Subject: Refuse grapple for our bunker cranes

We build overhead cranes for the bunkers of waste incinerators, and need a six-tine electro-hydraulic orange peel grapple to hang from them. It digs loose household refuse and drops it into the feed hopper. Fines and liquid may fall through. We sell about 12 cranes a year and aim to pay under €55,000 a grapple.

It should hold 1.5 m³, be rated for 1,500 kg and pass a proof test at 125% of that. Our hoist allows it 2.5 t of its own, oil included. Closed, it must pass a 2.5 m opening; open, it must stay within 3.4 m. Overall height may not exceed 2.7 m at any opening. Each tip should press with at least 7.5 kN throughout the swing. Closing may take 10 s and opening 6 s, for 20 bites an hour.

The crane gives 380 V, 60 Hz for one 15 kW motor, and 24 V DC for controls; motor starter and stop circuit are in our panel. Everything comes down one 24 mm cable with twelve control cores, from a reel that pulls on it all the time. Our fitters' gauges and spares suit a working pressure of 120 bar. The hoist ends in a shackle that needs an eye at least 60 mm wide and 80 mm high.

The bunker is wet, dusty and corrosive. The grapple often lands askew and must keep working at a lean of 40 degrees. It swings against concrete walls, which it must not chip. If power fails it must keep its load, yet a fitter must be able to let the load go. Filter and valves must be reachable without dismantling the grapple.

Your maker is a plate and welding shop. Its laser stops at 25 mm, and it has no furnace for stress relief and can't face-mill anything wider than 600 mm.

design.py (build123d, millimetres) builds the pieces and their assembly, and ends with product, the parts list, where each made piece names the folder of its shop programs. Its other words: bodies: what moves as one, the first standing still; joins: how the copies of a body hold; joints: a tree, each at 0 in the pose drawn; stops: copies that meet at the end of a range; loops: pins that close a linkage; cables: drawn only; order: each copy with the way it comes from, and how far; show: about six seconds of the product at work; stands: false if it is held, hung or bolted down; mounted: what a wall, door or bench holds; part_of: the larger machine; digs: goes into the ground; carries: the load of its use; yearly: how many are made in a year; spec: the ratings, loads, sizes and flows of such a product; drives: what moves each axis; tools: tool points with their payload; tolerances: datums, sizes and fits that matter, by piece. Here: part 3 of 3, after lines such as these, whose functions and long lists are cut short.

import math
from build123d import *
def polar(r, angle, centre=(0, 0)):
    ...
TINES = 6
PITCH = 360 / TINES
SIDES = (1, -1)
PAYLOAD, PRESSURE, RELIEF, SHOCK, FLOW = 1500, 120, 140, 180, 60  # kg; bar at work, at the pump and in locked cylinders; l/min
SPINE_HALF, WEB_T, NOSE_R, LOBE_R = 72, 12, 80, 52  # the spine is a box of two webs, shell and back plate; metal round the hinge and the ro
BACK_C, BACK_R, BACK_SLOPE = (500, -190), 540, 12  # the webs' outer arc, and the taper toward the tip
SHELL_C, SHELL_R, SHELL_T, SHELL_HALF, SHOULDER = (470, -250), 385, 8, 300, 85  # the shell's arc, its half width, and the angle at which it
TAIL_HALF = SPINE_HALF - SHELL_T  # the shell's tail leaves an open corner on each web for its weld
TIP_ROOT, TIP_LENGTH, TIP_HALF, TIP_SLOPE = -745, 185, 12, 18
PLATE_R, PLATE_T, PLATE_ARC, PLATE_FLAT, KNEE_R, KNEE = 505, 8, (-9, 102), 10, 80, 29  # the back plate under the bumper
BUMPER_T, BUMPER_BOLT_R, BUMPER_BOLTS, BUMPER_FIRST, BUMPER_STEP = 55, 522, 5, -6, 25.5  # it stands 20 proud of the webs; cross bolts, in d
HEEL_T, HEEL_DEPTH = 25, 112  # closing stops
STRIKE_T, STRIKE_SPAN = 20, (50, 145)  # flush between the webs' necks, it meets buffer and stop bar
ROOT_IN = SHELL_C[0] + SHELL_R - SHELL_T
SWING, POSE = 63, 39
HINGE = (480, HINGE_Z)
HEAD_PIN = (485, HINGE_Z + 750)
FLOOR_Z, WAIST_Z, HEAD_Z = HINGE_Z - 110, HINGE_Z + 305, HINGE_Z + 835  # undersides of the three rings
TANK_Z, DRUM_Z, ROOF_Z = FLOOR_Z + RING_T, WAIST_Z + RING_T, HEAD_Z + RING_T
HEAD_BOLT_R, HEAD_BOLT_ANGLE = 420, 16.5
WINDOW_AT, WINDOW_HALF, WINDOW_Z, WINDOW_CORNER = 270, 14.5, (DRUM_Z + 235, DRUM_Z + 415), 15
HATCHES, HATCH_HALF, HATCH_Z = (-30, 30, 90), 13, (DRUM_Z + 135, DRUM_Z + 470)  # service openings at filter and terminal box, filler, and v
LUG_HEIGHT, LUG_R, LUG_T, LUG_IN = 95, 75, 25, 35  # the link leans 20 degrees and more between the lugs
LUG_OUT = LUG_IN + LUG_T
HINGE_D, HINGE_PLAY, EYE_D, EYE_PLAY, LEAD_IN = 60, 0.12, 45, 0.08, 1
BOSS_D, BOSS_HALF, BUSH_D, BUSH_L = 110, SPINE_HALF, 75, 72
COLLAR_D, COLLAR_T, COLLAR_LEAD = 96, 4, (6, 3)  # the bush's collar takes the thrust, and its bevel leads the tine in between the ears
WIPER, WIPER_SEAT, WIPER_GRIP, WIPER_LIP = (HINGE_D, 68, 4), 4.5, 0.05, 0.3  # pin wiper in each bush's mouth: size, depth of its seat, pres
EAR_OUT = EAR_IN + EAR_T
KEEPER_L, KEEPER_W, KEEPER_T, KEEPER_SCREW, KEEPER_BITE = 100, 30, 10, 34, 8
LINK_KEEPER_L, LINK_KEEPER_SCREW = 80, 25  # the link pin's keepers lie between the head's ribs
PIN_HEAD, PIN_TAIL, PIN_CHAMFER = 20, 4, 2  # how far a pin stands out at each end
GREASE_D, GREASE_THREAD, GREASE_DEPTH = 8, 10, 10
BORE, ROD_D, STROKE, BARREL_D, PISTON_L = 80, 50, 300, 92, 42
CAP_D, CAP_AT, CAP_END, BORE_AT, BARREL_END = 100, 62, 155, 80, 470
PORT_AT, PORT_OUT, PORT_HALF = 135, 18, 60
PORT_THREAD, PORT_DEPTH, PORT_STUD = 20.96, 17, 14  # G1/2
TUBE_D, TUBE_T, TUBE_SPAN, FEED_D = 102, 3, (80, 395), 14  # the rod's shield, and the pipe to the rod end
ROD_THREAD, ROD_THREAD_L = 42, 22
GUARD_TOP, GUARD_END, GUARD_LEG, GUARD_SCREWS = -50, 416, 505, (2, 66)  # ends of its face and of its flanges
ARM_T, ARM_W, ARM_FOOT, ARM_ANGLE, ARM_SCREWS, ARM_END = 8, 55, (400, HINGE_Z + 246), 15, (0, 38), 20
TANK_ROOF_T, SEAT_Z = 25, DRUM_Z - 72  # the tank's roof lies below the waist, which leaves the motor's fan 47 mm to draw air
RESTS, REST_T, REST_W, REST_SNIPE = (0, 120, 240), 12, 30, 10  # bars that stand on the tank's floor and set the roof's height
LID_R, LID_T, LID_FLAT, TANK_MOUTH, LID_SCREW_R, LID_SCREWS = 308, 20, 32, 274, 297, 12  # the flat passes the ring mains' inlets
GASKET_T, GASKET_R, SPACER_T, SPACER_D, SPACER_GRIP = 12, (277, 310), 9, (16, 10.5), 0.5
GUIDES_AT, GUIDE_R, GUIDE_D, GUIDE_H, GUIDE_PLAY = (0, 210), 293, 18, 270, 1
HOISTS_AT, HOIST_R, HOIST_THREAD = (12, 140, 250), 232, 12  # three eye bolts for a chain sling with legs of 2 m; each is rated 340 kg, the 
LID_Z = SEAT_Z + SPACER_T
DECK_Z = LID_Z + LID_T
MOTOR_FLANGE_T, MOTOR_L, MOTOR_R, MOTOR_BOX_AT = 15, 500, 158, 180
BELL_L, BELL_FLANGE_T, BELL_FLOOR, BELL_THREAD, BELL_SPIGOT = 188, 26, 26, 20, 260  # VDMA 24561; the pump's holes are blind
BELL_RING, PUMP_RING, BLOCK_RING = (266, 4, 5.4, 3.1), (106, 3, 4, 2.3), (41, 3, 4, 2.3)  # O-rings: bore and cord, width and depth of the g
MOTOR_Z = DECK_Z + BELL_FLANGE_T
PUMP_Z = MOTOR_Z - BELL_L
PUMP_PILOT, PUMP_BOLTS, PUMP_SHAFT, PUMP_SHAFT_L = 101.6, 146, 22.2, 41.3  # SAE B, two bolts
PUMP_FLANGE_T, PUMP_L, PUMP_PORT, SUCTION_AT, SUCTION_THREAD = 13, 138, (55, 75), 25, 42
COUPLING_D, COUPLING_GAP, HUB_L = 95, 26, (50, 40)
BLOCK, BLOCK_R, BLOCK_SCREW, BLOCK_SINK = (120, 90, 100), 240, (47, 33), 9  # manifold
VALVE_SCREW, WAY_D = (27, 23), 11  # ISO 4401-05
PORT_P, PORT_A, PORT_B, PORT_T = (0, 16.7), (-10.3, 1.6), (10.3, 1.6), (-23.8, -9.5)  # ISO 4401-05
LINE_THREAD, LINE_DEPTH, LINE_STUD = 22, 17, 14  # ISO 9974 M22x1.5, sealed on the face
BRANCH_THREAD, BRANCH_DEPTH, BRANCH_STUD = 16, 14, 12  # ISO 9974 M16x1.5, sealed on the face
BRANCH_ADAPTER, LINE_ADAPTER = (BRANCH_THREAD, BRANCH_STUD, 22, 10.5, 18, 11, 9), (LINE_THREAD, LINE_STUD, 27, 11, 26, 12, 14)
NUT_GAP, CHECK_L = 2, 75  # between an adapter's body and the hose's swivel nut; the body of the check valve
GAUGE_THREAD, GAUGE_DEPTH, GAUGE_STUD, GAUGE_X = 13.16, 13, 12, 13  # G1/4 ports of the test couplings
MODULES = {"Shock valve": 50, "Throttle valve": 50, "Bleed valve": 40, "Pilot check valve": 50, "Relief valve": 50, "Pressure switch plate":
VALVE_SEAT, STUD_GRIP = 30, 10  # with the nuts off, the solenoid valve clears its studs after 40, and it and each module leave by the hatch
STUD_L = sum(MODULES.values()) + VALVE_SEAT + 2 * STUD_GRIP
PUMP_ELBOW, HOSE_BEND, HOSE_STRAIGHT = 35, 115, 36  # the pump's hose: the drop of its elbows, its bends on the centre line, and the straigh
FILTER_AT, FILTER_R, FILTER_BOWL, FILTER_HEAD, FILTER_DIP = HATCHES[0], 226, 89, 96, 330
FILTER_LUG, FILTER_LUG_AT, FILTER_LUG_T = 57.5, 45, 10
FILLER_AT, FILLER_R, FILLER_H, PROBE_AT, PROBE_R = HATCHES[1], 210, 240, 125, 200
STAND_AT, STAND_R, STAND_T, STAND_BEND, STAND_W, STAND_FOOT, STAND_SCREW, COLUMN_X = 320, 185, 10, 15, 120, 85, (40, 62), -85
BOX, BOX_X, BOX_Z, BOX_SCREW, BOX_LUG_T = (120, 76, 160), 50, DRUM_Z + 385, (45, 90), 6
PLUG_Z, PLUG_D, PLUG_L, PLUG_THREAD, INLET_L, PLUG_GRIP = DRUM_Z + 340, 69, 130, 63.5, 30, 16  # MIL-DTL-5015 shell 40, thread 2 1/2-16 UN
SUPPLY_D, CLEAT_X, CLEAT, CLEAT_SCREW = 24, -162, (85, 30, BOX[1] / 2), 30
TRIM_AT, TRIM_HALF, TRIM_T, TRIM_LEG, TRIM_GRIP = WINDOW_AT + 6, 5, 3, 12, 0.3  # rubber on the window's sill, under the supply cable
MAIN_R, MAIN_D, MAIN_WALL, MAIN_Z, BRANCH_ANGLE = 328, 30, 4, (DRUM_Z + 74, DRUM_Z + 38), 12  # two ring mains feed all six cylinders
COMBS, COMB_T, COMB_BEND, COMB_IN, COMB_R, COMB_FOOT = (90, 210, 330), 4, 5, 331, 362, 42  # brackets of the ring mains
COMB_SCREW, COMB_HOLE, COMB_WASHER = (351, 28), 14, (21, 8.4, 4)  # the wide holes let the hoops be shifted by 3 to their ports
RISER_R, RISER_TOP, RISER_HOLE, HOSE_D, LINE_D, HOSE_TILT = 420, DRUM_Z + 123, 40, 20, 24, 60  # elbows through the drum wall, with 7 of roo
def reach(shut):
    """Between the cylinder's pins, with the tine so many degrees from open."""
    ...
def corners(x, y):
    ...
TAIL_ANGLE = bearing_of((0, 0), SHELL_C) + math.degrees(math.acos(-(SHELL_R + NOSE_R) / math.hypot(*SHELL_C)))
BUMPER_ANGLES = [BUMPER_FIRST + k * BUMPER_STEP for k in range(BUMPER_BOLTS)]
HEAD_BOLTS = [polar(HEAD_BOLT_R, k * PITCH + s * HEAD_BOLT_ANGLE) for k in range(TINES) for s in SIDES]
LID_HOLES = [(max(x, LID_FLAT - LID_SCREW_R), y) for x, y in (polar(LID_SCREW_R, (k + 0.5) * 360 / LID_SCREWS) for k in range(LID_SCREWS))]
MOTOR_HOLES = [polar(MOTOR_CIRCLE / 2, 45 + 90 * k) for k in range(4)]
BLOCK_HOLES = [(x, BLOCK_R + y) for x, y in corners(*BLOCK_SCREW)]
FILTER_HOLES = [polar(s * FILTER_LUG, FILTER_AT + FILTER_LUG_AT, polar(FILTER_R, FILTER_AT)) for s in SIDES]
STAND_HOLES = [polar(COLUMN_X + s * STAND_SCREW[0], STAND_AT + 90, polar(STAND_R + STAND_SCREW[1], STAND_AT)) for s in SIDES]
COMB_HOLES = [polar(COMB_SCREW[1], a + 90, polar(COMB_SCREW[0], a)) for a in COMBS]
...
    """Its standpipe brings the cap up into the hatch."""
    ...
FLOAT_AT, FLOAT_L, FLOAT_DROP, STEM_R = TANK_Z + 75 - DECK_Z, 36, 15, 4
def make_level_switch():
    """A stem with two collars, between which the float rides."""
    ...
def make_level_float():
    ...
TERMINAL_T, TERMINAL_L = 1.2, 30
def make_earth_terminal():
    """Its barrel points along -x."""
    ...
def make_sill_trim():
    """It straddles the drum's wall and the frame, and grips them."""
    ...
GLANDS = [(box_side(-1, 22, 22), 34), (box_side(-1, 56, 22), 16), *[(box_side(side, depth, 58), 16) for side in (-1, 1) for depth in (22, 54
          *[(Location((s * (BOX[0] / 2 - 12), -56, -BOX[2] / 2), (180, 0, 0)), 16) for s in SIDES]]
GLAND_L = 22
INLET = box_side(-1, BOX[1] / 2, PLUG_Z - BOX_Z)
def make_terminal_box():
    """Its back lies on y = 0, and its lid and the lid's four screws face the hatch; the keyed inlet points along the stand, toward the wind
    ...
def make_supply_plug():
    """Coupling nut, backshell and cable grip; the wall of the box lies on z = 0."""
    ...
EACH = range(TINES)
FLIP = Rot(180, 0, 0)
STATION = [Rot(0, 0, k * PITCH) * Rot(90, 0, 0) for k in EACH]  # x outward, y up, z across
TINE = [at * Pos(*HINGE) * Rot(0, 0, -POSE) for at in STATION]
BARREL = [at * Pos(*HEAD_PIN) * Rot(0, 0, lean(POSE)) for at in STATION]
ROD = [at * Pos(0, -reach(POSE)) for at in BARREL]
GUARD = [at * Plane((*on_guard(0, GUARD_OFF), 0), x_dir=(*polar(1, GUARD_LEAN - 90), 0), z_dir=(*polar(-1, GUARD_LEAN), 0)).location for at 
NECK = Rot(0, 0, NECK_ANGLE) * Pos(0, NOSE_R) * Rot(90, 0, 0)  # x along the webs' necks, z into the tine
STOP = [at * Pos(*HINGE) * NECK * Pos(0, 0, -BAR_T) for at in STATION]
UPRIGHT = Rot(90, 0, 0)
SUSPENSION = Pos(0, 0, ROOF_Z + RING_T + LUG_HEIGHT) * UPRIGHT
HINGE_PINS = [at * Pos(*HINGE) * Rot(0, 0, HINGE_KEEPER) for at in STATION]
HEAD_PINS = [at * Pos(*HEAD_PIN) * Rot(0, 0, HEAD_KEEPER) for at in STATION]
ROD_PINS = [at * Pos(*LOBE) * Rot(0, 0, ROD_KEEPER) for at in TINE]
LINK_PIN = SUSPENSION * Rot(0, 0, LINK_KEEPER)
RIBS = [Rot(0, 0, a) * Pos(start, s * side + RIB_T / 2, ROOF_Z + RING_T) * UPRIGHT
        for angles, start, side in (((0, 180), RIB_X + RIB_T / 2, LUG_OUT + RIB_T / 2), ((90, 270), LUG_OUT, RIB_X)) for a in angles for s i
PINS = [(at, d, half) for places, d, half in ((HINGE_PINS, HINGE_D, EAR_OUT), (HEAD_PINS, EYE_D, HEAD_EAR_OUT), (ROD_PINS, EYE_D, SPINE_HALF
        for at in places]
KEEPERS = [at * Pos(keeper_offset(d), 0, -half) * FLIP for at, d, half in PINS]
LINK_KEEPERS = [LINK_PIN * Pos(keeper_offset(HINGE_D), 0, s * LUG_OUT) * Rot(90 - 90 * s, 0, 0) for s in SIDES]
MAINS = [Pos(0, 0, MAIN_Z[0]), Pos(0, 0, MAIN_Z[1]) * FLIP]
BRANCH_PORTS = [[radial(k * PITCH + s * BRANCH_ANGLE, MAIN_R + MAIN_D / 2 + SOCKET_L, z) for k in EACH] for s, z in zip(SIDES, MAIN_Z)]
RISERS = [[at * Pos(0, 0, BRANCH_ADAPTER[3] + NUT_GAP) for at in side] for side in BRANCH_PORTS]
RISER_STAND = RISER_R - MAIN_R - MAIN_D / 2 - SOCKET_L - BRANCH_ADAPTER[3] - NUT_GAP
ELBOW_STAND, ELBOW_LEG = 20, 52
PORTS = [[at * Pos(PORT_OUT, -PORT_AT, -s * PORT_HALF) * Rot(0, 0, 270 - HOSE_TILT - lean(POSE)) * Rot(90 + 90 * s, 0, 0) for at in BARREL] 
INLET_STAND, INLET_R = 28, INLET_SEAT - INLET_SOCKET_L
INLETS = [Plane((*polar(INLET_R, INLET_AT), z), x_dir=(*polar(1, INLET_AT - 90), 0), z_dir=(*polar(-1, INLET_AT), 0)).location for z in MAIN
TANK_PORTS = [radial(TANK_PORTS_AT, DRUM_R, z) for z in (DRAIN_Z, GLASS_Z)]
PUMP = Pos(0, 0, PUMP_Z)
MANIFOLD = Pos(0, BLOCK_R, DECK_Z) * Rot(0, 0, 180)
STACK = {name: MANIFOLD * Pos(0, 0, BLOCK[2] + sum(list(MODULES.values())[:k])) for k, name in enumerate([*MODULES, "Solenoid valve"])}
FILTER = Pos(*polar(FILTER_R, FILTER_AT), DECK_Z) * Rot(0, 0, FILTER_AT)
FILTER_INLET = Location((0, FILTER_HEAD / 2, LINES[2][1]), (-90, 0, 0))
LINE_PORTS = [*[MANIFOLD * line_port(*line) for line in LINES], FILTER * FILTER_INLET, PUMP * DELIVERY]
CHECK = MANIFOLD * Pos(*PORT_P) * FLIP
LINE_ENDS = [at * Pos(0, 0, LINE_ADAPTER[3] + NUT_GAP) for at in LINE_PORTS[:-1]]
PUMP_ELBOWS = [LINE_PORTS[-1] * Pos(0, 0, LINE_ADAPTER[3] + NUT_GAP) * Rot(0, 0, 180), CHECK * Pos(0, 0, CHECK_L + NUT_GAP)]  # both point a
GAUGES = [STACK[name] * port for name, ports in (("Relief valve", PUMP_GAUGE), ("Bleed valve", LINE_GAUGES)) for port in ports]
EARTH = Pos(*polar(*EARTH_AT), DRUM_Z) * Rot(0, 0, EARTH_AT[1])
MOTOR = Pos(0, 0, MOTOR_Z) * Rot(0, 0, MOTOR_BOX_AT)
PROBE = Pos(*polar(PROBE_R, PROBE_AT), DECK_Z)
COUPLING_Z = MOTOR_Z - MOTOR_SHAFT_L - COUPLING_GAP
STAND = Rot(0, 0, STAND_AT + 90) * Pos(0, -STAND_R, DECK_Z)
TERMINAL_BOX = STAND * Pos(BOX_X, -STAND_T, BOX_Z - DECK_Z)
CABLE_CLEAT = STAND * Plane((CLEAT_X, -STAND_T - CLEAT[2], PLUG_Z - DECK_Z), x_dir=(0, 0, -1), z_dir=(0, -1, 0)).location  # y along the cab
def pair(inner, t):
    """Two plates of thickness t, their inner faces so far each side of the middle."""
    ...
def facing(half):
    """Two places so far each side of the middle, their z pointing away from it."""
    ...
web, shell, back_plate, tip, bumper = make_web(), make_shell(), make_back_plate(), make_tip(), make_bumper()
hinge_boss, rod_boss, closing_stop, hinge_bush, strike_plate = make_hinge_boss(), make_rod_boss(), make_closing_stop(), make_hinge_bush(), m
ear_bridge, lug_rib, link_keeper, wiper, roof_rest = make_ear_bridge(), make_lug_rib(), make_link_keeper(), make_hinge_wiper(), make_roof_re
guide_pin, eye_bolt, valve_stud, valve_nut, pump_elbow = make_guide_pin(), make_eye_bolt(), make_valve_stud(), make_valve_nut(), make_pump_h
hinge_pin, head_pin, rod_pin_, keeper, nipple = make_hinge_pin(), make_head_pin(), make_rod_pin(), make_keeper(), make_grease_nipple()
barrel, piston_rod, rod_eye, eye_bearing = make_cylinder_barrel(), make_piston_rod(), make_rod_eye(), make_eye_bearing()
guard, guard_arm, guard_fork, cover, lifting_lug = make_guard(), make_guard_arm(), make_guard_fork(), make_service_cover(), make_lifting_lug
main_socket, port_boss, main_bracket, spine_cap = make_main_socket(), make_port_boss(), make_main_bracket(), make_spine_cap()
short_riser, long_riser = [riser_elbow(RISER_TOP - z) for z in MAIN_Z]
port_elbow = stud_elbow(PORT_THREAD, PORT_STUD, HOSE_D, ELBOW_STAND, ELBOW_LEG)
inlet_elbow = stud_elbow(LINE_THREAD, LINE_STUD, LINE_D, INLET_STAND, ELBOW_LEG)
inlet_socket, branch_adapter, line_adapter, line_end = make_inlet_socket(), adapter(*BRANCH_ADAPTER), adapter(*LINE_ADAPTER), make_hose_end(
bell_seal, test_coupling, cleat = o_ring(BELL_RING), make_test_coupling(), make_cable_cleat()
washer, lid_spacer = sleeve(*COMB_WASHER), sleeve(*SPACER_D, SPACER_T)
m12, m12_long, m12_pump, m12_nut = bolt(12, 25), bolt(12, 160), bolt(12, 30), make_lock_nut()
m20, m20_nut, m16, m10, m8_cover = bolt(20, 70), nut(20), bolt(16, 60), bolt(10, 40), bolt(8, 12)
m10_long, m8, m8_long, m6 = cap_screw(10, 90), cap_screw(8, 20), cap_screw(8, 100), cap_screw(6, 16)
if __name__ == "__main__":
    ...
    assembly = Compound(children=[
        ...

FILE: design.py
        *[at * Rot(0, 0, SWING) * side * closing_stop for at in TINE for side in pair(TAIL_HALF - HEEL_T, HEEL_T)],  # Closing stop
        *[at * NECK * Pos(STRIKE_SPAN[0], 0) * strike_plate for at in TINE],  # Strike plate
        *[at * side * FLIP * hinge_bush for at in TINE for side in facing(BOSS_HALF + COLLAR_T)],  # Hinge bush
        *[at * side * FLIP * wiper for at in TINE for side in facing(BOSS_HALF + COLLAR_T - WIPER_SEAT)],  # Hinge wiper
        *[at * Pos(*BACK_C) * bumper for at in TINE],  # Bumper
        *[at * Pos(*polar(BUMPER_BOLT_R, a, BACK_C), SPINE_HALF) * m12_long for at in TINE for a in BUMPER_ANGLES],  # Bumper bolt
        *[at * Pos(*polar(BUMPER_BOLT_R, a, BACK_C), -SPINE_HALF) * FLIP * m12_nut for at in TINE for a in BUMPER_ANGLES],  # Bumper nut
        *[at * hinge_pin for at in HINGE_PINS],  # Hinge pin
        *[at * head_pin for at in HEAD_PINS],  # Head pin
        *[at * rod_pin_ for at in ROD_PINS],  # Rod pin
        LINK_PIN * make_link_pin(),  # Link pin-1
        *[at * keeper for at in KEEPERS],  # Keeper
        *[at * Pos(0, s * KEEPER_SCREW, KEEPER_T) * m12 for at in KEEPERS for s in SIDES],  # Keeper screw
        *[at * link_keeper for at in LINK_KEEPERS],  # Link keeper
        *[at * Pos(0, s * LINK_KEEPER_SCREW, KEEPER_T) * m12 for at in LINK_KEEPERS for s in SIDES],  # Keeper screw
        *[at * Pos(0, 0, half + PIN_TAIL) * nipple for at, d, half in PINS],  # Grease nipple
        *[at * barrel for at in BARREL],  # Cylinder barrel
        *[at * piston_rod for at in ROD],  # Piston rod
        *[at * rod_eye for at in ROD],  # Rod eye
        *[at * eye_bearing for at in BARREL + ROD],  # Eye bearing
        *[at * port_elbow for side in PORTS for at in side],  # Port elbow
        *[at * guard for at in GUARD],  # Guard
        *[at * Pos(*ARM_FOOT) * Rot(0, 0, ARM_ANGLE) * side * guard_arm for at in STATION for side in pair(EAR_OUT, ARM_T)],  # Guard arm
        *[Rot(0, 0, k * PITCH) * Pos(*polar(HEAD_BOLT_R, -s * HEAD_BOLT_ANGLE), HEAD_Z - ARM_T) * guard_fork for k in EACH for s in SIDES],  # Guard fork
        *[at * Pos(*hole) * side * m12 for at in STATION for side in facing(EAR_OUT + ARM_T) for hole in ARM_HOLES],  # Arm screw
        *[at * Pos(s, 0) * FLIP * m12 for at in GUARD for s in GUARD_SCREWS],  # Guard screw
        *[Pos(*at, HEAD_Z - ARM_T) * FLIP * m20_nut for at in HEAD_BOLTS],  # Fork nut
        Pos(0, 0, SEAT_Z) * make_lid_gasket(),  # Lid gasket-1
        *[Pos(*at, SEAT_Z) * lid_spacer for at in LID_HOLES],  # Lid spacer
        Pos(0, 0, LID_Z) * make_tank_lid(),  # Tank lid-1
        *[Pos(*at, DECK_Z) * m10 for at in LID_HOLES],  # Lid screw
        *[Rot(0, 0, a) * Pos(HOIST_R, 0, DECK_Z) * eye_bolt for a in HOISTS_AT],  # Eye bolt
        MOTOR * make_motor(),  # Motor-1
        Pos(0, 0, MOTOR_Z) * make_motor_rotor(),  # Motor rotor-1
        *[Pos(*at, MOTOR_Z + MOTOR_FLANGE_T) * m16 for at in MOTOR_HOLES],  # Motor screw
        *[Pos(0, 0, z) * bell_seal for z in (DECK_Z + BELL_RING[3] / 2, MOTOR_Z - BELL_RING[3] / 2)],  # Bell housing seal
        PUMP * Pos(0, 0, PUMP_RING[3] / 2) * o_ring(PUMP_RING),  # Pump seal-1
        Pos(0, 0, MOTOR_Z) * make_bell_housing(),  # Bell housing-1
        Pos(0, 0, COUPLING_Z + COUPLING_GAP) * FLIP * make_motor_hub(),  # Motor hub-1
        Pos(0, 0, COUPLING_Z) * make_coupling_spider(),  # Coupling spider-1
        Pos(0, 0, COUPLING_Z) * make_pump_hub(),  # Pump hub-1
        PUMP * make_pump(),  # Pump-1
        PUMP * make_pump_shaft(),  # Pump shaft-1
        *[Pos(s * PUMP_BOLTS / 2, 0, PUMP_Z - PUMP_FLANGE_T) * FLIP * m12_pump for s in SIDES],  # Pump screw
        PUMP * SUCTION * make_strainer(),  # Strainer-1
        MANIFOLD * make_manifold(),  # Manifold-1
        MANIFOLD * Pos(*PORT_P, BLOCK_RING[3] / 2) * o_ring(BLOCK_RING),  # Manifold seal-1
        *[Pos(*at, DECK_Z + BLOCK[2] - BLOCK_SINK) * m8_long for at in BLOCK_HOLES],  # Manifold screw
        CHECK * make_pump_check_valve(),  # Pump check valve-1
        STACK["Shock valve"] * make_shock_valve(),  # Shock valve-1
        STACK["Throttle valve"] * make_throttle_valve(),  # Throttle valve-1
        STACK["Bleed valve"] * make_bleed_valve(),  # Bleed valve-1
        STACK["Pilot check valve"] * make_pilot_check_valve(),  # Pilot check valve-1
        STACK["Relief valve"] * make_relief_valve(),  # Relief valve-1
        STACK["Pressure switch plate"] * make_pressure_switch_plate(),  # Pressure switch plate-1
        STACK["Solenoid valve"] * make_solenoid_valve(),  # Solenoid valve-1
        *[MANIFOLD * Pos(*at, BLOCK[2] - STUD_GRIP) * valve_stud for at in corners(*VALVE_SCREW)],  # Valve stud
        *[STACK["Solenoid valve"] * Pos(*at, VALVE_SEAT) * valve_nut for at in corners(*VALVE_SCREW)],  # Valve nut
        *[at * test_coupling for at in GAUGES],  # Test coupling
        *[at * line_adapter for at in LINE_PORTS],  # Line adapter
        *[at * line_end for at in LINE_ENDS],  # Hose end
        *[at * pump_elbow for at in PUMP_ELBOWS],  # Pump hose elbow
        FILTER * make_return_filter(),  # Return filter-1
        *[Pos(*at, DECK_Z + FILTER_LUG_T) * m8 for at in FILTER_HOLES],  # Filter screw
        Pos(*polar(FILLER_R, FILLER_AT), DECK_Z) * make_filler_breather(),  # Filler breather-1
        PROBE * make_level_switch(),  # Level switch-1
        PROBE * Pos(0, 0, FLOAT_AT) * make_level_float(),  # Level float-1
        STAND * make_box_stand(),  # Box stand-1
        *[Pos(*at, DECK_Z + STAND_T) * m8 for at in STAND_HOLES],  # Stand screw
        TERMINAL_BOX * make_terminal_box(),  # Terminal box-1
        *[TERMINAL_BOX * Pos(x, -BOX_LUG_T, z) * UPRIGHT * m6 for x, z in corners(*BOX_SCREW)],  # Box screw
        TERMINAL_BOX * INLET * make_supply_plug(),  # Supply plug-1

        *[CABLE_CLEAT * side * cleat for side in (FLIP, Location())],  # Cable cleat
        *[CABLE_CLEAT * Pos(s * CLEAT_SCREW, 0, CLEAT[2]) * m10_long for s in SIDES],  # Cleat screw
        Rot(0, 0, TRIM_AT) * Pos(0, 0, WINDOW_Z[0]) * make_sill_trim(),  # Sill trim-1
        EARTH * make_earth_terminal(),  # Earth terminal-1
        EARTH * Pos(0, 0, TERMINAL_T) * m8,  # Earth screw-1
        MAINS[0] * make_upper_ring_main(),  # Upper ring main-1
        MAINS[1] * make_ring_main(),  # Ring main-1
        *[at * port * main_socket for at in MAINS for port in MAIN_PORTS],  # Main socket
        *[at * inlet * inlet_socket for at, inlet in zip(MAINS, MAIN_INLETS)],  # Inlet socket
        *[at * port_boss for at in TANK_PORTS],  # Port boss
        *[Rot(0, 0, a) * Pos(0, 0, DRUM_Z) * main_bracket for a in COMBS],  # Main bracket
        *[Pos(*at, DRUM_Z + COMB_T) * washer for at in COMB_HOLES],  # Bracket washer
        *[Pos(*at, DRUM_Z + COMB_T + COMB_WASHER[2]) * m8 for at in COMB_HOLES],  # Bracket screw
        *[at * inlet_elbow for at in INLETS],  # Inlet elbow
        *[at * branch_adapter for side in BRANCH_PORTS for at in side],  # Branch adapter
        *[at * short_riser for at in RISERS[0]],  # Short riser elbow
        *[at * long_riser for at in RISERS[1]],  # Long riser elbow
    ])

# ---------------------------------------------------------------- product

S235, S355, WEAR, BRONZE, ALLOY = "mild steel S235", "structural steel S355", "wear steel 450 HB", "phosphor bronze", "alloy steel 42CrMo4"
YELLOW, BLACK = "#f0b400 paint", "black paint"
CYLINDER = "hydraulic cylinder, double acting, bore 80 mm, rod 50 mm, stroke 300 mm, rated 210 bar, GE45 eyes, keyed and drained rod protection tube"
MOTOR_UNIT = "induction motor 15 kW 380 V 60 Hz 1750 rpm, IEC 160L B5, IP55, oil-tight flange with shaft seal, thermistors"
PUMP_UNIT = "gear pump 36 cc, 63 l/min, SAE B, rear suction port"
LEVEL_UNIT = "oil level float switch with temperature switch, 24 V, M22x1.5"
COUPLING = "jaw coupling size 42, 265 N m"


def made(material, finish, *names):
    return {name: {"folder": name.lower().replace(" ", "_"), "material": material, "finish": finish} for name in names}


def standard(finish, size, *names):
    return {name: {"bought": size, "finish": finish} for name in names}


def bought(name, finish, grams, *threads, material="steel"):
    return {"bought": name, "finish": finish, "material": material, "grams": grams, **({"threads": list(threads)} if threads else {})}


def spot(place, x=0, y=0, z=0):
    return [round(v, 3) for v in (place * Pos(x, y, z)).position]


def way(place, x=0, y=0, z=0):
    return [round(v, 6) for v in (place * Pos(x, y, z)).position - place.position]


def thread(male, d, pitch, depth, place=Location()):
    """A thread that runs from a place along its -z."""
    return {"male": male, "d": d, "pitch": pitch, "from": spot(place), "to": spot(place, z=-depth)}


def adapter_threads(stud, stud_l, flats, body, cone, cone_l, bore):
    return thread(True, stud, 1.5, stud_l), thread(True, cone, 1.5, cone_l, Pos(0, 0, body + cone_l))


def nut_thread(fitting):
    return thread(False, fitting[4], 1.5, fitting[5] - NUT_GAP, FLIP)


def gauge_threads(ports):
    return [thread(False, GAUGE_THREAD, 1.337, GAUGE_DEPTH, port) for port in ports]


def of(name, k, each=1):
    """The copies of a piece that belong to tine k."""
    return [f"{name}-{k * each + i + 1}" for i in range(each)]


def every(name, count):
    return of(name, 0, count)


def put(copies, direction=None, travel=0):
    return {"put": copies, **({"from": list(direction), "travel": travel} if direction else {})}


def bring(copies, *moves):
    """Several straight moves, from the place outward."""
    return {"put": copies, "path": [list(m) for m in moves]}


def group(name, *steps):
    return {"group": name, "steps": list(steps)}


UP, BELOW, HANDS = (0, 0, 1), (0, 0, -1), ("left", "right")
ROD_END = Location((0, TUBE_SPAN[0], 0), (-90, 0, 0))
PIECES = {
    **made(S355, YELLOW, "Floor plate", "Tank shell", "Tank roof", "Waist ring", "Motor drum", "Head ring", "Window frame", "Hinge ear left", "Hinge ear right",
           "Cylinder ear left", "Cylinder ear right", "Ear bridge", "Stop plate", "Head plate", "Lifting lug", "Lug rib", "Service cover", "Web", "Back plate",
           "Spine cap", "Hinge boss", "Rod boss", "Closing stop", "Keeper", "Link keeper", "Tank lid", "Box stand", "Floor rib", "Stop bar", "Strike plate",
           "Cable rib", "Roof rest", "Guide pin"),
    **made(WEAR, YELLOW, "Shell", "Tip"),
    **made(S235, YELLOW, "Upper gusset", "Lower gusset left", "Lower gusset right", "Ring main", "Main socket", "Inlet socket", "Port boss", "Main bracket",
           "Upper ring main"),
    **made(S235, BLACK, "Guard", "Guard arm", "Guard fork"),
    **made(BRONZE, "bronze", "Hinge bush"),
    **made(ALLOY, "blackened steel", "Hinge pin", "Head pin", "Rod pin", "Link pin"),
    **made("steel C45", "blackened steel", "Manifold"),
    **made("rubber NBR", "black rubber", "Lid gasket"),
    **made("rubber NR", "black rubber", "Bumper"),
    "Buffer": bought("rubber buffer 148 x 50 x 25, NBR 70 Shore A, with steel inserts", "#7a2e14 rubber", 330, material="rubber NBR"),
    # Screws and plain nuts are fitted with medium thread lock. The valves' long studs hold by their stretch; the earth lies on bare steel.
    **standard("zinc steel", "ISO4017 M12x25", "Buffer screw", "Keeper screw", "Guard screw"),
    **standard("zinc steel", "ISO4017 M12x30", "Pump screw"),
    **standard("zinc steel", "ISO4017 M20x70", "Head bolt"),
    **standard("zinc steel", "ISO4017 M16x60", "Motor screw"),
    **standard("zinc steel", "ISO4017 M10x40", "Lid screw"),
    **standard("zinc steel", "ISO4017 M8x12", "Cover screw"),
    **standard("zinc steel", "ISO4762 M10x90", "Cleat screw"),
    **standard("zinc steel", "ISO4762 M8x100", "Manifold screw"),
    **standard("zinc steel", "ISO4762 M8x20", "Filter screw", "Stand screw", "Bracket screw", "Earth screw"),
    **standard("zinc steel", "ISO4762 M6x16", "Box screw"),
    **standard("blackened steel", "ISO4017 M12x25", "Arm screw"),
    **standard("blackened steel", "ISO4032 M20", "Fork nut"),
    **standard("blackened steel", "ISO4017 M12x160", "Bumper bolt"),  # cross pins, drawn up to 20 N m only: the webs' free edges bear no more
    **standard("blackened steel", "ISO7040 M12", "Bumper nut"),
    **{name: {"bought": f"ORING {ring[0]}x{ring[1]}", "finish": "black rubber", "material": "rubber NBR"}
       for name, ring in (("Bell housing seal", BELL_RING), ("Pump seal", PUMP_RING), ("Manifold seal", BLOCK_RING))},
    "Lid spacer": bought(f"steel spacer sleeve {SPACER_D[0]} x {SPACER_D[1]} x {SPACER_T}", "zinc steel", 8),
    "Bracket washer": bought("heavy washer DIN 7349 M8", "zinc steel", 9),
    "Valve stud": bought(f"stud for ISO 4401-05 valve stacks, M6 x {STUD_L}, class 12.9", "blackened steel", 73,
                         thread(True, 6, 1, 20, Pos(0, 0, 20)), thread(True, 6, 1, 20, Pos(0, 0, STUD_L))),
    "Valve nut": bought("sleeve nut M6 with hexagon socket, for valve stack studs", "blackened steel", 9, thread(False, 6, 1, VALVE_NUT_THREAD, FLIP)),
    "Eye bolt": bought("lifting eye bolt DIN 580 M12, 340 kg", "zinc steel", 180, thread(True, HOIST_THREAD, 1.75, EYE_BOLT_L)),
    "Hinge wiper": bought("pin wiper {} x {} x {}, NBR lip in a steel case".format(*WIPER), "black rubber", 8, material="rubber NBR"),
    "Grease nipple": bought("grease nipple DIN 71412 M10x1", "zinc steel", 9, thread(True, GREASE_THREAD, 1, 6)),
    "Master link": bought("weldless end link 35 x 70 x 197, 13.6 t", "zinc steel", 4500),
    "Cylinder barrel": bought(CYLINDER, BLACK, 11500, *[thread(False, PORT_THREAD, 1.814, PORT_DEPTH,
                                                               Location((PORT_OUT, -PORT_AT, s * PORT_HALF), (90 - 90 * s, 0, 0))) for s in SIDES]),
    "Piston rod": bought(CYLINDER, "chrome", 7200, thread(True, ROD_THREAD, 2, ROD_THREAD_L, ROD_END)),
    "Rod eye": bought(CYLINDER, BLACK, 4600, thread(False, ROD_THREAD, 2, ROD_THREAD_L, ROD_END)),
    "Eye bearing": bought(CYLINDER, "steel", 410),
    "Port elbow": bought("swivel elbow hose end G1/2, DN10", BLACK, 190, thread(True, PORT_THREAD, 1.814, PORT_STUD)),
    "Branch adapter": bought("stud adapter ISO 9974-2 M16x1.5 to ISO 8434-1 12L, with soft seal", "zinc steel", 45, *adapter_threads(*BRANCH_ADAPTER)),
    "Short riser elbow": bought("elbow hose end DN10 with swivel nut, ISO 8434-1 12L", "zinc steel", 150, nut_thread(BRANCH_ADAPTER)),
    "Long riser elbow": bought("elbow hose end DN10 with swivel nut, ISO 8434-1 12L, long drop", "zinc steel", 190, nut_thread(BRANCH_ADAPTER)),
    "Inlet elbow": bought("swivel elbow hose end M22x1.5, DN16", "zinc steel", 240, thread(True, LINE_THREAD, 1.5, LINE_STUD)),
    "Line adapter": bought("stud adapter ISO 9974-2 M22x1.5 to ISO 8434-1 18L, with soft seal", "zinc steel", 75, *adapter_threads(*LINE_ADAPTER)),
    "Hose end": bought("straight hose end DN16 with swivel nut, ISO 8434-1 18L", "zinc steel", 170, nut_thread(LINE_ADAPTER)),
    "Pump hose elbow": bought("elbow hose end DN16 with swivel nut, ISO 8434-1 18L", "zinc steel", 230, nut_thread(LINE_ADAPTER)),
    "Pump check valve": bought("check valve with stud ISO 9974-2 M22x1.5 and cone ISO 8434-1 18L", "zinc steel", 330,
                               *adapter_threads(*LINE_ADAPTER[:3], CHECK_L, *LINE_ADAPTER[4:])),
    "Test coupling": bought("test coupling M16x2 with cap, stud G1/4", "zinc steel", 70, thread(True, GAUGE_THREAD, 1.337, GAUGE_STUD)),
    "Motor": bought(MOTOR_UNIT, "#3c4650 paint", 84000, material="cast iron"),
    "Motor rotor": bought(MOTOR_UNIT, "steel", 38000),
    "Bell housing": bought("bell housing 350 x 188, IEC 160 to SAE B, oil-tight", "aluminium", 5900,
                           *[thread(False, 12, 1.75, BELL_THREAD, Pos(s * PUMP_BOLTS / 2, 0, -BELL_L) * FLIP) for s in SIDES], material="aluminium"),
    "Motor hub": bought(COUPLING + ", hub bored 42", "steel", 2400),
    "Pump hub": bought(COUPLING + ", hub bored 22.2", "steel", 2300),
    "Coupling spider": bought(COUPLING + ", spider 92 Shore A", "orange plastic", 80, material="polyurethane"),
    "Pump": bought(PUMP_UNIT, "dark grey paint", 10000, thread(False, LINE_THREAD, 1.5, LINE_DEPTH, DELIVERY), thread(False, SUCTION_THREAD, 2, 22, SUCTION),
                   material="cast iron"),
    "Pump shaft": bought(PUMP_UNIT, "steel", 1300),
    "Strainer": bought("flat suction strainer 125 um, 90 l/min, M42x2", "stainless steel", 600, thread(True, SUCTION_THREAD, 2, 18)),
    "Shock valve": bought(f"twin port relief module ISO 4401-05, A and B to T, with anti-cavitation checks, set to {SHOCK} bar and sealed", "blackened steel", 3100),
    "Relief valve": bought(f"relief valve module ISO 4401-05, P to T, with gauge port, set to {RELIEF} bar", "blackened steel", 2700, *gauge_threads(PUMP_GAUGE)),
    "Throttle valve": bought("twin throttle check valve module ISO 4401-05, meter-out", "blackened steel", 2500),
    "Bleed valve": bought("twin needle valve module ISO 4401-05, A and B to T, shut tight at work, with lockable knobs and gauge ports in A and B", "zinc steel", 2200,
                          *gauge_threads(LINE_GAUGES)),
    "Pilot check valve": bought("twin pilot-operated check valve module ISO 4401-05", "blackened steel", 2600),
    "Pressure switch plate": bought(f"sandwich plate ISO 4401-05 with two pressure switches 24 V, set to {PRESSURE} bar", "zinc steel", 2300),
    "Solenoid valve": bought("solenoid valve 4/3 ISO 4401-05, 120 l/min, all ports to T in the centre, 24 V 36 W", "#2a4a7a paint", 5200),
    "Return filter": bought("tank-top return filter 25 um, 160 l/min, with bypass, tank seal and clogging switch 24 V", "aluminium", 1600,
                            thread(False, LINE_THREAD, 1.5, LINE_DEPTH, FILTER_INLET), material="aluminium"),
    "Filler breather": bought("filler breather M27x2, 10 um, with standpipe, sealing ring and splash valve 0.35 bar", "zinc steel", 750, thread(True, 27, 2, 14)),
    "Level switch": bought(LEVEL_UNIT, "brass", 290, thread(True, LINE_THREAD, 1.5, 14), material="brass"),
    "Level float": bought(LEVEL_UNIT, "black plastic", 5, material="PP"),
    "Drain plug": bought("magnetic drain plug M22x1.5 with sealing ring", "zinc steel", 80, thread(True, LINE_THREAD, 1.5, LINE_STUD)),
    "Sight glass": bought("oil sight glass M22x1.5 with sealing ring", "brass", 55, thread(True, LINE_THREAD, 1.5, LINE_STUD), material="brass"),
    "Terminal box": bought("terminal box IP66 with terminals, glands, earth stud and keyed inlet 80 A, MIL-DTL-5015 shell 40", "dark grey paint", 2200,
                           thread(True, PLUG_THREAD, 1.588, PLUG_GRIP + 4, INLET * Pos(0, 0, INLET_L)), material="aluminium"),
    "Supply plug": bought("keyed plug MIL-DTL-5015 shell 40, 500 V, 3 poles and earth of 80 A, 16 pilot contacts, with coupling nut and cable grip",
                          "aluminium", 750, thread(False, PLUG_THREAD, 1.588, PLUG_GRIP, Pos(0, 0, INLET_L)), material="aluminium"),
    "Cable cleat": bought(f"two-bolt cable cleat with rubber liner, for {SUPPLY_D} mm", "aluminium", 200, material="aluminium"),
    "Earth terminal": bought("ring terminal M8, 6 mm2, tinned copper", "tin", 5, material="copper"),
    "Sill trim": bought("clip-on edge trim, EPDM with a steel core, for 18 mm", "black rubber", 15, material="rubber EPDM"),
}

TINE_SET = {"Web": 2, "Shell": 1, "Back plate": 1, "Spine cap": 1, "Tip": 1, "Upper gusset": 2, "Lower gusset left": 1, "Lower gusset right": 1,
            "Hinge boss": 1, "Rod boss": 2, "Closing stop": 2, "Hinge bush": 2, "Hinge wiper": 2, "Strike plate": 1, "Bumper": 1,
            "Bumper bolt": BUMPER_BOLTS, "Bumper nut": BUMPER_BOLTS, "Rod pin": 1}
LOCKS = {"Keeper": 1, "Keeper screw": 2, "Grease nipple": 1}
BODIES = {"drum": [], "link": ["Master link-1"], "float": ["Level float-1"],
          "pump drive": ["Motor rotor-1", "Motor hub-1", "Coupling spider-1", "Pump hub-1", "Pump shaft-1"]}
JOINTS = [{"name": "suspension", "type": "hinge", "on": "drum", "moves": "link", "at": spot(SUSPENSION), "axis": [0, 1, 0], "slack": True},
          {"name": "pump motor", "type": "hinge", "on": "drum", "moves": "pump drive", "at": [0, 0, MOTOR_Z], "axis": [0, 0, 1]},
          {"name": "oil level", "type": "slide", "on": "drum", "moves": "float", "at": spot(PROBE, z=FLOAT_AT), "axis": [0, 0, 1], "range": [-FLOAT_DROP, 0],
           "holds_by": "load"}]
LOOPS, STOPS = [], []
DRIVES = [{"joint": "pump motor", "by": ["Motor-1", "Motor rotor-1"], "rated": 82, "peak": 200, "speed": 10500}]
PISTON = math.pi / 4 * BORE**2
THRUST, ROD_SPEED = round(PISTON * PRESSURE / 10, -3), round(FLOW * 1e6 / 60 / TINES / PISTON)
SHUT, OPEN = round(reach(SWING) - reach(POSE), 2), round(reach(0) - reach(POSE), 2)

# MAG fillet welds, throat 6 mm on hinge ears, lugs and stops, and oil-tight round the tank; TIG round the saddles on the ring mains.
# Each pair of ears is welded on a mandrel with a spacer. A cylinder ear is welded from outside only, in its groove and with a fillet over it;
# its inner seam is sealed before painting. The tip's three grooves are filled through to its spigot, and the back plate takes a fillet.
# The grooves of bosses and strike plates, and the roof's seam across the scuppers, are dressed flush. The grooves are drawn empty
JOINS = [[a + "-1", b + "-1", "weld"] for a, b in (("Floor plate", "Tank shell"), ("Tank shell", "Tank roof"), ("Tank shell", "Waist ring"),
                                                   ("Waist ring", "Motor drum"), ("Motor drum", "Head ring"), ("Motor drum", "Window frame"))]
JOINS += [[boss, "Tank shell-1", "weld"] for boss in every("Port boss", 2)]
JOINS += [[piece, to, "weld"] for piece in every("Floor rib", TINES) for to in ("Floor plate-1", "Tank shell-1")]
JOINS += [[piece, to, "weld"] for piece in every("Roof rest", len(RESTS)) for to in ("Floor plate-1", "Tank shell-1")]
JOINS += [[piece, "Tank roof-1", "weld"] for piece in every("Guide pin", len(GUIDES_AT))]
JOINS += [[spacer, "Lid gasket-1", "press"] for spacer in every("Lid spacer", LID_SCREWS)]
JOINS += [["Sill trim-1", "Window frame-1", "clamp"]]
HEAD_RIBS = every("Lug rib", len(RIBS) - 1) + ["Cable rib-1"]
JOINS += [[piece, "Head plate-1", "weld"] for piece in every("Lifting lug", 2) + HEAD_RIBS]
JOINS += [[piece, f"Lifting lug-{1 if at.position.Y < 0 else 2}", "weld"] for piece, at in zip(HEAD_RIBS, RIBS)]
HOOPS = ["Upper ring main-1", "Ring main-1"]
JOINS += [[piece, main, "weld"] for i, main in enumerate(HOOPS) for piece in of("Main socket", i, len(MAIN_PORTS)) + of("Inlet socket", i)]
JOINS += [[bracket, main, "weld"] for bracket in every("Main bracket", len(COMBS)) for main in HOOPS]
JOINS += [["Motor hub-1", "Motor rotor-1", "press"], ["Pump hub-1", "Pump shaft-1", "press"]]

DRUM_STEPS = [put(["Floor plate-1"]), put(["Tank shell-1"], UP, 30), put(every("Port boss", 2), way(TANK_PORTS[0], z=1), 20),
              put(every("Roof rest", len(RESTS)), UP, 400), group("roof", put(["Tank roof-1"]), put(every("Guide pin", len(GUIDES_AT)), UP, 40)), put(["@roof"], UP, 100),
              put(["Waist ring-1"], UP, GUIDE_H), put(["Motor drum-1"], UP, GUIDE_H), put(["Head ring-1"], UP, 30), put(["Window frame-1"], (0, -1, 0), 40),
              *[put(of("Floor rib", k), (*polar(1, (k + 0.5) * PITCH), 0), 100) for k in EACH]]
TINE_STEPS, GUARD_STEPS = [], []


def pin_steps(copy, i, outward):
    """Pin, keeper, screws and nipple of the pivot PINS[i]."""
    at, d, half = PINS[i]
    return [put([copy], way(at, z=-1), 2 * half + 20), bring(of("Keeper", i), way(at, x=12), way(at, z=-120), outward),
            put(of("Keeper screw", i, 2), way(at, z=-1), 30), put(of("Grease nipple", i), way(at, z=1), 15)]


def both(name, k, place, travel):
    """A pair that comes from the two sides."""
    return [put([copy], way(place, z=s), travel) for s, copy in zip(SIDES, of(name, k, 2))]


for k in EACH:
    n, at, out, away, across = k + 1, TINE[k], way(STATION[k], x=1), way(STATION[k], x=200), way(STATION[k], z=1)
    webs, hinge_ears, cylinder_ears = of("Web", k, 2), *[[f"{ear} {hand}-{n}" for hand in HANDS] for ear in ("Hinge ear", "Cylinder ear")]
    cylinder = [f"Cylinder barrel-{n}", f"Eye bearing-{n}", f"Piston rod-{n}", f"Rod eye-{n}", f"Eye bearing-{n + TINES}"]
    BODIES[f"tine {n}"] = [c for name, each in TINE_SET.items() for c in of(name, k, each)] + [c for name, each in LOCKS.items()
            for c in of(name, 2 * TINES + k, each)]
    BODIES[f"barrel {n}"] = cylinder[:2] + [f"Port elbow-{n}", f"Port elbow-{n + TINES}"]
    BODIES[f"rod {n}"] = cylinder[2:]
    JOINTS += [{"name": f"tine {n}", "type": "hinge", "on": "drum", "moves": f"tine {n}", "at": spot(at), "axis": across, "range": [POSE - SWING, POSE]},
               {"name": f"cylinder pivot {n}", "type": "hinge", "on": "drum", "moves": f"barrel {n}", "at": spot(BARREL[k]), "axis": across},
               {"name": f"cylinder {n}", "type": "slide", "on": f"barrel {n}", "moves": f"rod {n}", "at": spot(BARREL[k], y=-BARREL_END),
                "axis": way(BARREL[k], y=-1), "range": [OPEN, SHUT]}]
    LOOPS.append({"between": [f"rod {n}", f"tine {n}"], "at": spot(ROD[k]), "axis": across})
    STOPS += [{"joint": f"tine {n}", "at": POSE, "between": [f"Strike plate-{n}", f"Stop bar-{n}"]},
              {"joint": f"tine {n}", "at": POSE - SWING, "between": [f"Closing stop-{2 * n}", "Floor plate-1"]}]
    DRIVES.append({"joint": f"cylinder {n}", "by": [cylinder[0], cylinder[2]], "rated": THRUST, "peak": THRUST * RELIEF / PRESSURE, "speed": ROD_SPEED})

    gussets = list(zip(of("Upper gusset", k, 2), (f"Lower gusset left-{n}", f"Lower gusset right-{n}")))
    welds = [(ear, to) for ear in hinge_ears for to in ("Floor plate-1", "Tank shell-1", "Waist ring-1", f"Stop plate-{n}")] + [(f"Stop plate-{n}", f"Stop bar-{n}")]
    welds += [(ear, to) for ear in cylinder_ears for to in ("Waist ring-1", "Motor drum-1", "Head ring-1", f"Ear bridge-{n}")]
    welds += [(w, f"{to}-{n}") for w in webs for to in ("Shell", "Back plate", "Spine cap", "Strike plate", "Hinge boss", "Tip")] + list(zip(webs, of("Rod boss", k, 2)))
    welds += [(f"{a}-{n}", f"{b}-{n}") for a, b in (("Spine cap", "Shell"), ("Spine cap", "Hinge boss"), ("Back plate", "Hinge boss"), ("Back plate", "Tip"))]
    welds += [(g, to) for w, two in zip(webs, gussets) for g in two for to in (w, f"Shell-{n}")]
    welds += [(f"Shell-{n}", to) for to in of("Closing stop", k, 2) + of("Tip", k)] + [(f"Guard-{n}", to) for to in of("Guard arm", k, 2) + of("Guard fork", k, 2)]
    JOINS += [[a, b, "weld"] for a, b in welds] + [[b, f"Hinge boss-{n}", "press"] for b in of("Hinge bush", k, 2)]
    JOINS += [[*two, "press"] for two in zip(of("Hinge wiper", k, 2), of("Hinge bush", k, 2))]
    JOINS += [[cylinder[1], cylinder[0], "press"], [cylinder[4], cylinder[3], "press"]]

    DRUM_STEPS += [group(f"stop {n}", put(of("Stop plate", k)), put(of("Stop bar", k), way(STOP[k], z=1), 20)), put(hinge_ears, out, 110), put([f"@stop {n}"], out, 110),
                   put(cylinder_ears, out, 100), put(of("Ear bridge", k), way(GUARD[k], z=-1), 30)]
    TINE_STEPS += [
        put(of("Buffer", k), way(STOP[k], z=1), 90), put(of("Buffer screw", k, 2), way(STOP[k], z=1), 90),
        put(cylinder, way(BARREL[k], y=-1), 200), *pin_steps(f"Head pin-{n}", TINES + k, away),
        group(f"near web {n}", put(webs[:1]), put([f"Rod boss-{2 * n - 1}"], way(at, z=-1), 30)),
        group(f"far web {n}", put(webs[1:]), put([f"Rod boss-{2 * n}"], across, 30)),
        group(f"tine {n}", put(of("Hinge boss", k)), put([f"@near web {n}"], across, 80), put(of("Back plate", k), way(at, z=-1), 150),
              put(of("Shell", k), way(at, *polar(-1, TAIL_ANGLE / 2)), 300), put(of("Tip", k), way(at, z=-1), SHELL_HALF + SPINE_HALF),
              put([f"@far web {n}"], way(at, z=-1), SHELL_HALF), put(of("Strike plate", k), way(at * NECK, z=-1), 30),
              put(of("Spine cap", k), way(at, *polar(1, TAIL_ANGLE + 90)), 100),
              *[put(list(two), way(at, z=s), 240) for s, two in zip(SIDES, gussets)], put(of("Closing stop", k, 2), way(at, *polar(-1, TAIL_ANGLE)), 30),
              *both("Hinge bush", k, at, BUSH_L + 10), *both("Hinge wiper", k, at, 10),
              put(of("Bumper", k), way(at, *polar(1, sum(PLATE_ARC) / 2)), 100), put(of("Bumper bolt", k, BUMPER_BOLTS), across, 170),
              put(of("Bumper nut", k, BUMPER_BOLTS), way(at, z=-1), 25)),
        # The tine is hung with the rod run in; the rod is then run out between the bosses and pinned
        {**put([f"@tine {n}"], way(STATION[k], *polar(1, -30)), 400), "aside": {copy: way(BARREL[k], y=-OPEN) for copy in cylinder[2:]}},
        *pin_steps(f"Hinge pin-{n}", k, away), *pin_steps(f"Rod pin-{n}", 2 * TINES + k, (0, 0, 100)),
        *[put([f"Port elbow-{n + i * TINES}"], way(PORTS[i][k], z=1), 25) for i in range(2)],
        *[put([f"Branch adapter-{n + i * TINES}"], way(RISERS[i][k], z=1), 40) for i in range(2)],
        *[put(of(name, k), way(RISERS[i][k], z=1), 60) for i, name in enumerate(("Short riser elbow", "Long riser elbow"))]]
    GUARD_STEPS += [
        group(f"guard {n}", put(of("Guard", k)), *both("Guard arm", k, STATION[k], 20), *both("Guard fork", k, STATION[k], 20)),
        put([f"@guard {n}"], out, 300), put(of("Guard screw", k, 2), way(GUARD[k], z=-1), 30),
        *[put(of("Arm screw", 2 * k + i, 2), way(STATION[k], z=s), 30) for i, s in enumerate(SIDES)], bring(of("Fork nut", k, 2), (0, 0, -30), away)]

ORDER = [
    *DRUM_STEPS, put(["Drain plug-1", "Sight glass-1"], way(TANK_PORTS[0], z=1), 20), put(["Earth terminal-1"], UP, 560), put(["Earth screw-1"], UP, 560),
    *[group(f"ring main {i + 1}", put([HOOPS[i]]), put(of("Inlet socket", i), way(at * MAIN_INLETS[i], z=1), 15),
            *[put([copy], way(at * port, z=1), 15) for copy, port in zip(of("Main socket", i, TINES), MAIN_PORTS)]) for i, at in enumerate(MAINS)],
    group("ring mains", put(["@ring main 2"]), put(["Main bracket-1"], (*polar(1, COMBS[0]), 0), 25), put(["@ring main 1"], (*polar(-1, COMBS[0]), 0), 25),
          *[put([f"Main bracket-{i + 1}"], (*polar(1, COMBS[i]), 0), 25) for i in (1, 2)]),
    put(["@ring mains"], UP, 540), *[bring(of("Bracket washer", i), (0, 0, 3), (*polar(-70, a), 0), (0, 0, 540)) for i, a in enumerate(COMBS)],
    put(every("Bracket screw", len(COMBS)), UP, 540),
    group("pump", put(["Pump-1", "Pump shaft-1"]), put(["Pump hub-1"], UP, 50), put(["Coupling spider-1"], UP, 30)),
    group("bell housing", put(["Bell housing-1"]), put(["Bell housing seal-2"], UP, 10), put(["Pump seal-1"], BELOW, 10)),
    group("motor", put(["Motor-1", "Motor rotor-1"]), put(["Motor hub-1"], BELOW, 60), put(["@bell housing"], BELOW, 150), put(["@pump"], BELOW, 110),
          put(every("Pump screw", 2), BELOW, 35), put(["Bell housing seal-1"], BELOW, 320)),
    group("manifold", put(["Manifold-1"]), put(["Pump check valve-1"], BELOW, 25), put(["Manifold seal-1"], BELOW, 130)),
    group("power unit", put(["Tank lid-1"]), put(["@motor"], UP, 330), *[bring(of("Motor screw", i), (0, 0, 62), (*at, 0)) for i, at in enumerate(MOTOR_HOLES)],
          put(["Strainer-1"], way(SUCTION, z=1), 25), put(["@manifold"], UP, 130), put(every("Manifold screw", 4), UP, 105),
          put(every("Valve stud", 4), UP, STUD_GRIP + 5), *[put([name + "-1"], UP, STUD_L) for name in STACK], put(every("Valve nut", 4), UP, 55),
          put(["Return filter-1"], UP, FILTER_DIP + 50), put(every("Filter screw", 2), UP, 25), put(every("Eye bolt", len(HOISTS_AT)), UP, 25),
          *[put(of(name, i), way(at, z=1), 20) for name, places in (("Test coupling", GAUGES), ("Line adapter", LINE_PORTS), ("Hose end", LINE_ENDS),
                                                                    ("Pump hose elbow", PUMP_ELBOWS)) for i, at in enumerate(places)],
          put(["Filler breather-1"], UP, 20), put(["Level switch-1", "Level float-1"], UP, 350), put(["Box stand-1"], UP, 30),
          put(every("Stand screw", 2), UP, 25), put(["Terminal box-1"], way(STAND, y=-1), 30), put(every("Box screw", 4), way(STAND, y=-1), 20)),
    group("gasket", put(["Lid gasket-1"]), put(every("Lid spacer", LID_SCREWS), BELOW, 12)), put(["@gasket"], UP, 620), put(["@power unit"], UP, 950),
    put([screw for screw in every("Lid screw", LID_SCREWS) if screw != "Lid screw-7"], UP, 620), bring(["Lid screw-7"], (0, 0, 45), (0, 77, 0), (0, 0, 575)),
    *[bring(of("Inlet elbow", i), way(INLETS[i], z=16), way(INLETS[i], 120, 0, 24), (0, 0, 520)) for i in (1, 0)],
    # The supply cable is plugged in and cleated from above, before the head goes on
    group("cleat", put(["Cable cleat-1"]), put(["Cable cleat-2"], way(STAND, y=-1), 20), put(every("Cleat screw", 2), way(STAND, y=-1), 90)),
    bring(["Supply plug-1"], way(STAND, x=-PLUG_GRIP - 4), (0, 0, 260)), bring(["@cleat"], way(STAND, y=-20), (0, 0, 260)),
    group("head", put(["Head plate-1"]), put(every("Lifting lug", 2), UP, 20), *[put([piece], UP, 90) for piece in HEAD_RIBS]),
    put(["@head"], UP, 30), put(every("Head bolt", 2 * TINES), UP, 80),
    put(["Master link-1"], UP, 160), put(["Link pin-1"], way(LINK_PIN, z=-1), 2 * (LUG_OUT + PIN_HEAD)),
    *[step for i, at in enumerate(LINK_KEEPERS) for step in (bring(of("Link keeper", i), way(at, x=12), way(at, z=40), (0, 0, 150)),
                                                             put(every("Keeper screw", 2 * (len(PINS) + i + 1))[-2:], way(at, z=1), 30))],
    *TINE_STEPS, *GUARD_STEPS,
    *[step for i, h in enumerate(HATCHES) for step in (bring(of("Service cover", i), (*polar(12, h), 0), (0, 0, -25), (*polar(250, h), 0)),
      *[put([screw], (*polar(1, h + a), 0), 15) for screw, (a, z) in zip(of("Cover screw", i, 4), COVER_HOLES)])],
    bring(["Sill trim-1"], (0, 0, 20), (0, -60, 0))]


def leave(place, x=0, y=0, z=0, along=(0, 0, 1), body="drum"):
    return [body, spot(place, x, y, z), way(place, *along)]


def enter(place, x=0, y=0, z=0, along=(0, 0, 1), body="drum"):
    return leave(place, x, y, z, [-v for v in along], body)


def round_motor(angle, r, height, hand):
    return ["drum", [*polar(r, angle), DECK_Z + height], [*polar(hand, angle + 90), 0]]


DRAPE, DRAPE_SIDE, DROP_R = ((110, 60), (73, 25), (43, 45)), 210, 1135  # angle along the shell, and height over it


def over_shell(angle, height):
    return leave(TINE[-1], *polar(SHELL_R + height, angle, SHELL_C), DRAPE_SIDE, (*polar(1, angle - 90), 0), f"tine {TINES}")


def gland(i):
    return leave(TERMINAL_BOX * GLANDS[i][0], z=GLAND_L)


def cable(d, *points):
    return {"d": d, "finish": "black rubber", "through": list(points)}


def pump_loop():
    """A flat U from the pump's elbow to the check valve's: a straight behind each ferrule, two quarter bends, and a straight between them."""
    start, end = [(at * Pos(ELBOW_LEG, 0, PUMP_ELBOW)).position for at in PUMP_ELBOWS]
    flat = Plane(start, x_dir=(-1, 0, 0), z_dir=Vector(-1, 0, 0).cross(end - start)).location
    span = (end - start).length
    bends = [leave(flat, *polar(HOSE_BEND, a, (HOSE_STRAIGHT, y)), 0, (*polar(1, a + 90), 0))
             for y, angles in ((HOSE_BEND, (-90, -45, 0)), (span - HOSE_BEND, (0, 45, 90))) for a in angles]
    return [leave(flat, along=X), *bends, enter(flat, y=span, along=X)]


X = (1, 0, 0)
# Compact two-wire hoses: DN10 outside (330 bar, bends to R65), DN16 inside (250 bar, bends to R100).
# Strainer > pump > check valve > P, with the relief valve to T > solenoid valve > pressure switches > pilot checks > bleed valves to T > throttles >
# shock valves to T; B > upper ring main > piston sides (shuts); A > lower ring main > rod sides (opens); T > return filter > tank, 98 l/min while opening.
# The throttles keep the tines' weight (14 bar) from running ahead of the pump, and never shut tight; the open centre lets the pilot checks shut.
# The shock valves lie on the cylinders' side of those checks: a tine that is knocked or prised gives way at 180 bar, as does trapped oil that warms.
# The test couplings of A and B and the two bleed valves lie on that side too, and face the hatch: they show the locked pressure and let it down to the
# tank, with the motor dead, to free a load or before a hose is opened. P has a test coupling of its own. Every hose has a swivel at each end.
# The hoses to the ring mains are 293 (B) and 297 (A) between their ferrules; the upper inlet's elbow is turned up as far as keeps its hose off the hoops.
HOSES = [cable(HOSE_D, leave(RISERS[i][k], RISER_TOP - MAIN_Z[i], 0, RISER_STAND, X), enter(PORTS[i][k], ELBOW_LEG, 0, ELBOW_STAND, X, f"barrel {k + 1}"))
         for k in EACH for i in range(2)]
HOSES += [cable(LINE_D, leave(LINE_ENDS[i], z=END_L), enter(INLETS[i], ELBOW_LEG, 0, INLET_STAND, X)) for i in range(2)]
HOSES += [cable(LINE_D, leave(LINE_ENDS[2], z=END_L), enter(LINE_ENDS[3], z=END_L)), cable(LINE_D, *pump_loop())]

# Rails, both from the crane's panel through the supply cable (4 x 6 mm2 + 12 x 1 mm2) and its keyed plug:
#   380 V three-phase, 30 A: 40 A breaker > phase monitor > contactor > overload relay > terminal box > motor lead (4 x 6 mm2 and the thermistor pair).
#     The earth core goes to the box's stud, and from there to the motor and, by a lead of its own, to the drum.
#   24 V DC, fused at 4 A: the shut and open relays > the two solenoids (1.5 A each, one at a time). The two pressure switches end each stroke;
#     the level and temperature switches lie in series on one input, which drops the contactor after 10 s, so that slopping oil doesn't.
#     The thermistors' relay drops it at once; the clogging switch only lights a lamp.
# The panel stops the motor between bites. The stop button in the crane's cabin drops the contactor and both solenoids, and the pilot checks
# then lock the tines. The grapple has no board.
SWITCHES = STACK["Pressure switch plate"] * Pos(0, 0, MODULES["Pressure switch plate"] / 2)

LEADS = [
    cable(18, gland(0), round_motor(262, 250, 450, -1), enter(MOTOR * Pos(*MOTOR_GLAND), y=MOTOR_GLAND_L, along=(0, 1, 0))),
    cable(6, gland(1), *[round_motor(a, 285, height, -1) for a, height in ((262, 450), (180, 400), (142, 260))], enter(PROBE, z=PROBE_H)),
    cable(6, gland(6), enter(FILTER, z=FILTER_H + FILTER_SWITCH)),
    *[cable(6, gland(i), *[round_motor(a, 250, 480, -s) for a in bend], enter(SWITCHES, s * (48 + SWITCH_L), along=(s, 0, 0)))
      for i, s, bend in ((2, 1, [262, 180]), (4, -1, [20]))],
    *[cable(7, gland(i), *[round_motor(a, 280, 490, -s) for a in bend], enter(STACK["Solenoid valve"], s * COIL_X, 0, COIL_Z + COIL_PLUG, (s, 0, 0)))
      for i, s, bend in ((3, 1, [262, 180]), (5, -1, [20]))],
    {**cable(5, gland(7), enter(EARTH, -85, 0, 120), enter(EARTH, -TERMINAL_L, 0, 3.5, (-1, 0, 0))), "finish": "green plastic"},
    cable(SUPPLY_D, leave(TERMINAL_BOX * INLET, z=PLUG_L), enter(CABLE_CLEAT, y=-CLEAT[1] / 2, along=(0, 1, 0)),
          ["drum", [40, -398, WINDOW_Z[0] + 28], [0.03, -0.5, -0.87]], ["drum", [48, -495, WAIST_Z], [0.2, -0.2, -1]],
          *[over_shell(*at) for at in DRAPE], [f"tine {TINES}", spot(STATION[-1], DROP_R, 470, DRAPE_SIDE), list(BELOW)],
          ["drum", spot(STATION[-1], DROP_R, 15, DRAPE_SIDE), list(BELOW)])]


BORES = (("Hinge boss", (0, 0), BUSH_D), ("Rod boss", (0, 0), EYE_D), ("Lifting lug", (0, LUG_HEIGHT), HINGE_D),
         *[(f"{ear} {hand}", at, d) for ear, at, d in (("Hinge ear", HINGE, HINGE_D), ("Cylinder ear", HEAD_PIN, EYE_D)) for hand in HANDS])


def stroke(mm):
    return {f"cylinder {k + 1}": mm for k in EACH}


product = {
    "name": "Electro-hydraulic orange peel grapple, six tines, 1.5 m3",
    "yearly": 12,
    "pieces": PIECES,
    "bodies": BODIES,
    "joins": JOINS,
    "joints": JOINTS,
    "loops": LOOPS,
    "stops": STOPS,
    "drives": DRIVES,
    "tools": [{"on": f"Tip-{k + 1}", "at": spot(TINE[k], ROOT_IN, TIP_ROOT - TIP_LENGTH), "payload_kg": PAYLOAD / TINES} for k in EACH],
    "cables": HOSES + LEADS,
    "order": ORDER,
    "show": [{"move": {**stroke(OPEN), "pump motor": 1080}, "seconds": 2}, {"move": {**stroke(SHUT), "pump motor": 2880}, "seconds": 3},
             {"move": {**stroke(0), "pump motor": 3600}, "seconds": 1.2}],
    "stands": False,
    "mounted": ["Master link-1"],
    "part_of": "overhead refuse crane",
    "digs": every("Tip", TINES),
    "tolerances": {name: {"general": "ISO 2768-mK", "features": [{"at": [*at, 10], "d": d, "size": "H7", "ra": 1.6}]} for name, at, d in BORES},
    "carries": [{"on": every("Shell", TINES), "newtons": round(PAYLOAD * 9.81)}],
    "spec": {
        "grams": 2250000,
        "volts": 380,
        "watts": 15000,
        # The tank is vented and bears only its breather's opening pressure; the shock valves limit what the cylinders' lines bear.
        "loads": [*[{"in": copy, "bar": 0.35} for copy in ("Tank lid-1", "Tank shell-1", "Tank roof-1")],
                  *[{"in": copy, "bar": SHOCK} for copy in ("Manifold-1", *HOOPS)]],
        # N mm at a hinge where its arm is shortest, less friction and the pressure in the return line
        "work": [{"drive": "cylinder 1", "by": "fluid", "out": "tine 1", "travel": SWING, "newtons": 11e6, "rated": THRUST}],
        "flows": [{"of": "hydraulic oil", "bar": SHOCK, "in": spot(INLETS[i], z=-LINE_DEPTH), "out": spot(BRANCH_PORTS[i][0], z=-BRANCH_DEPTH), "bore": 8}
                  for i in range(2)],
    },
}
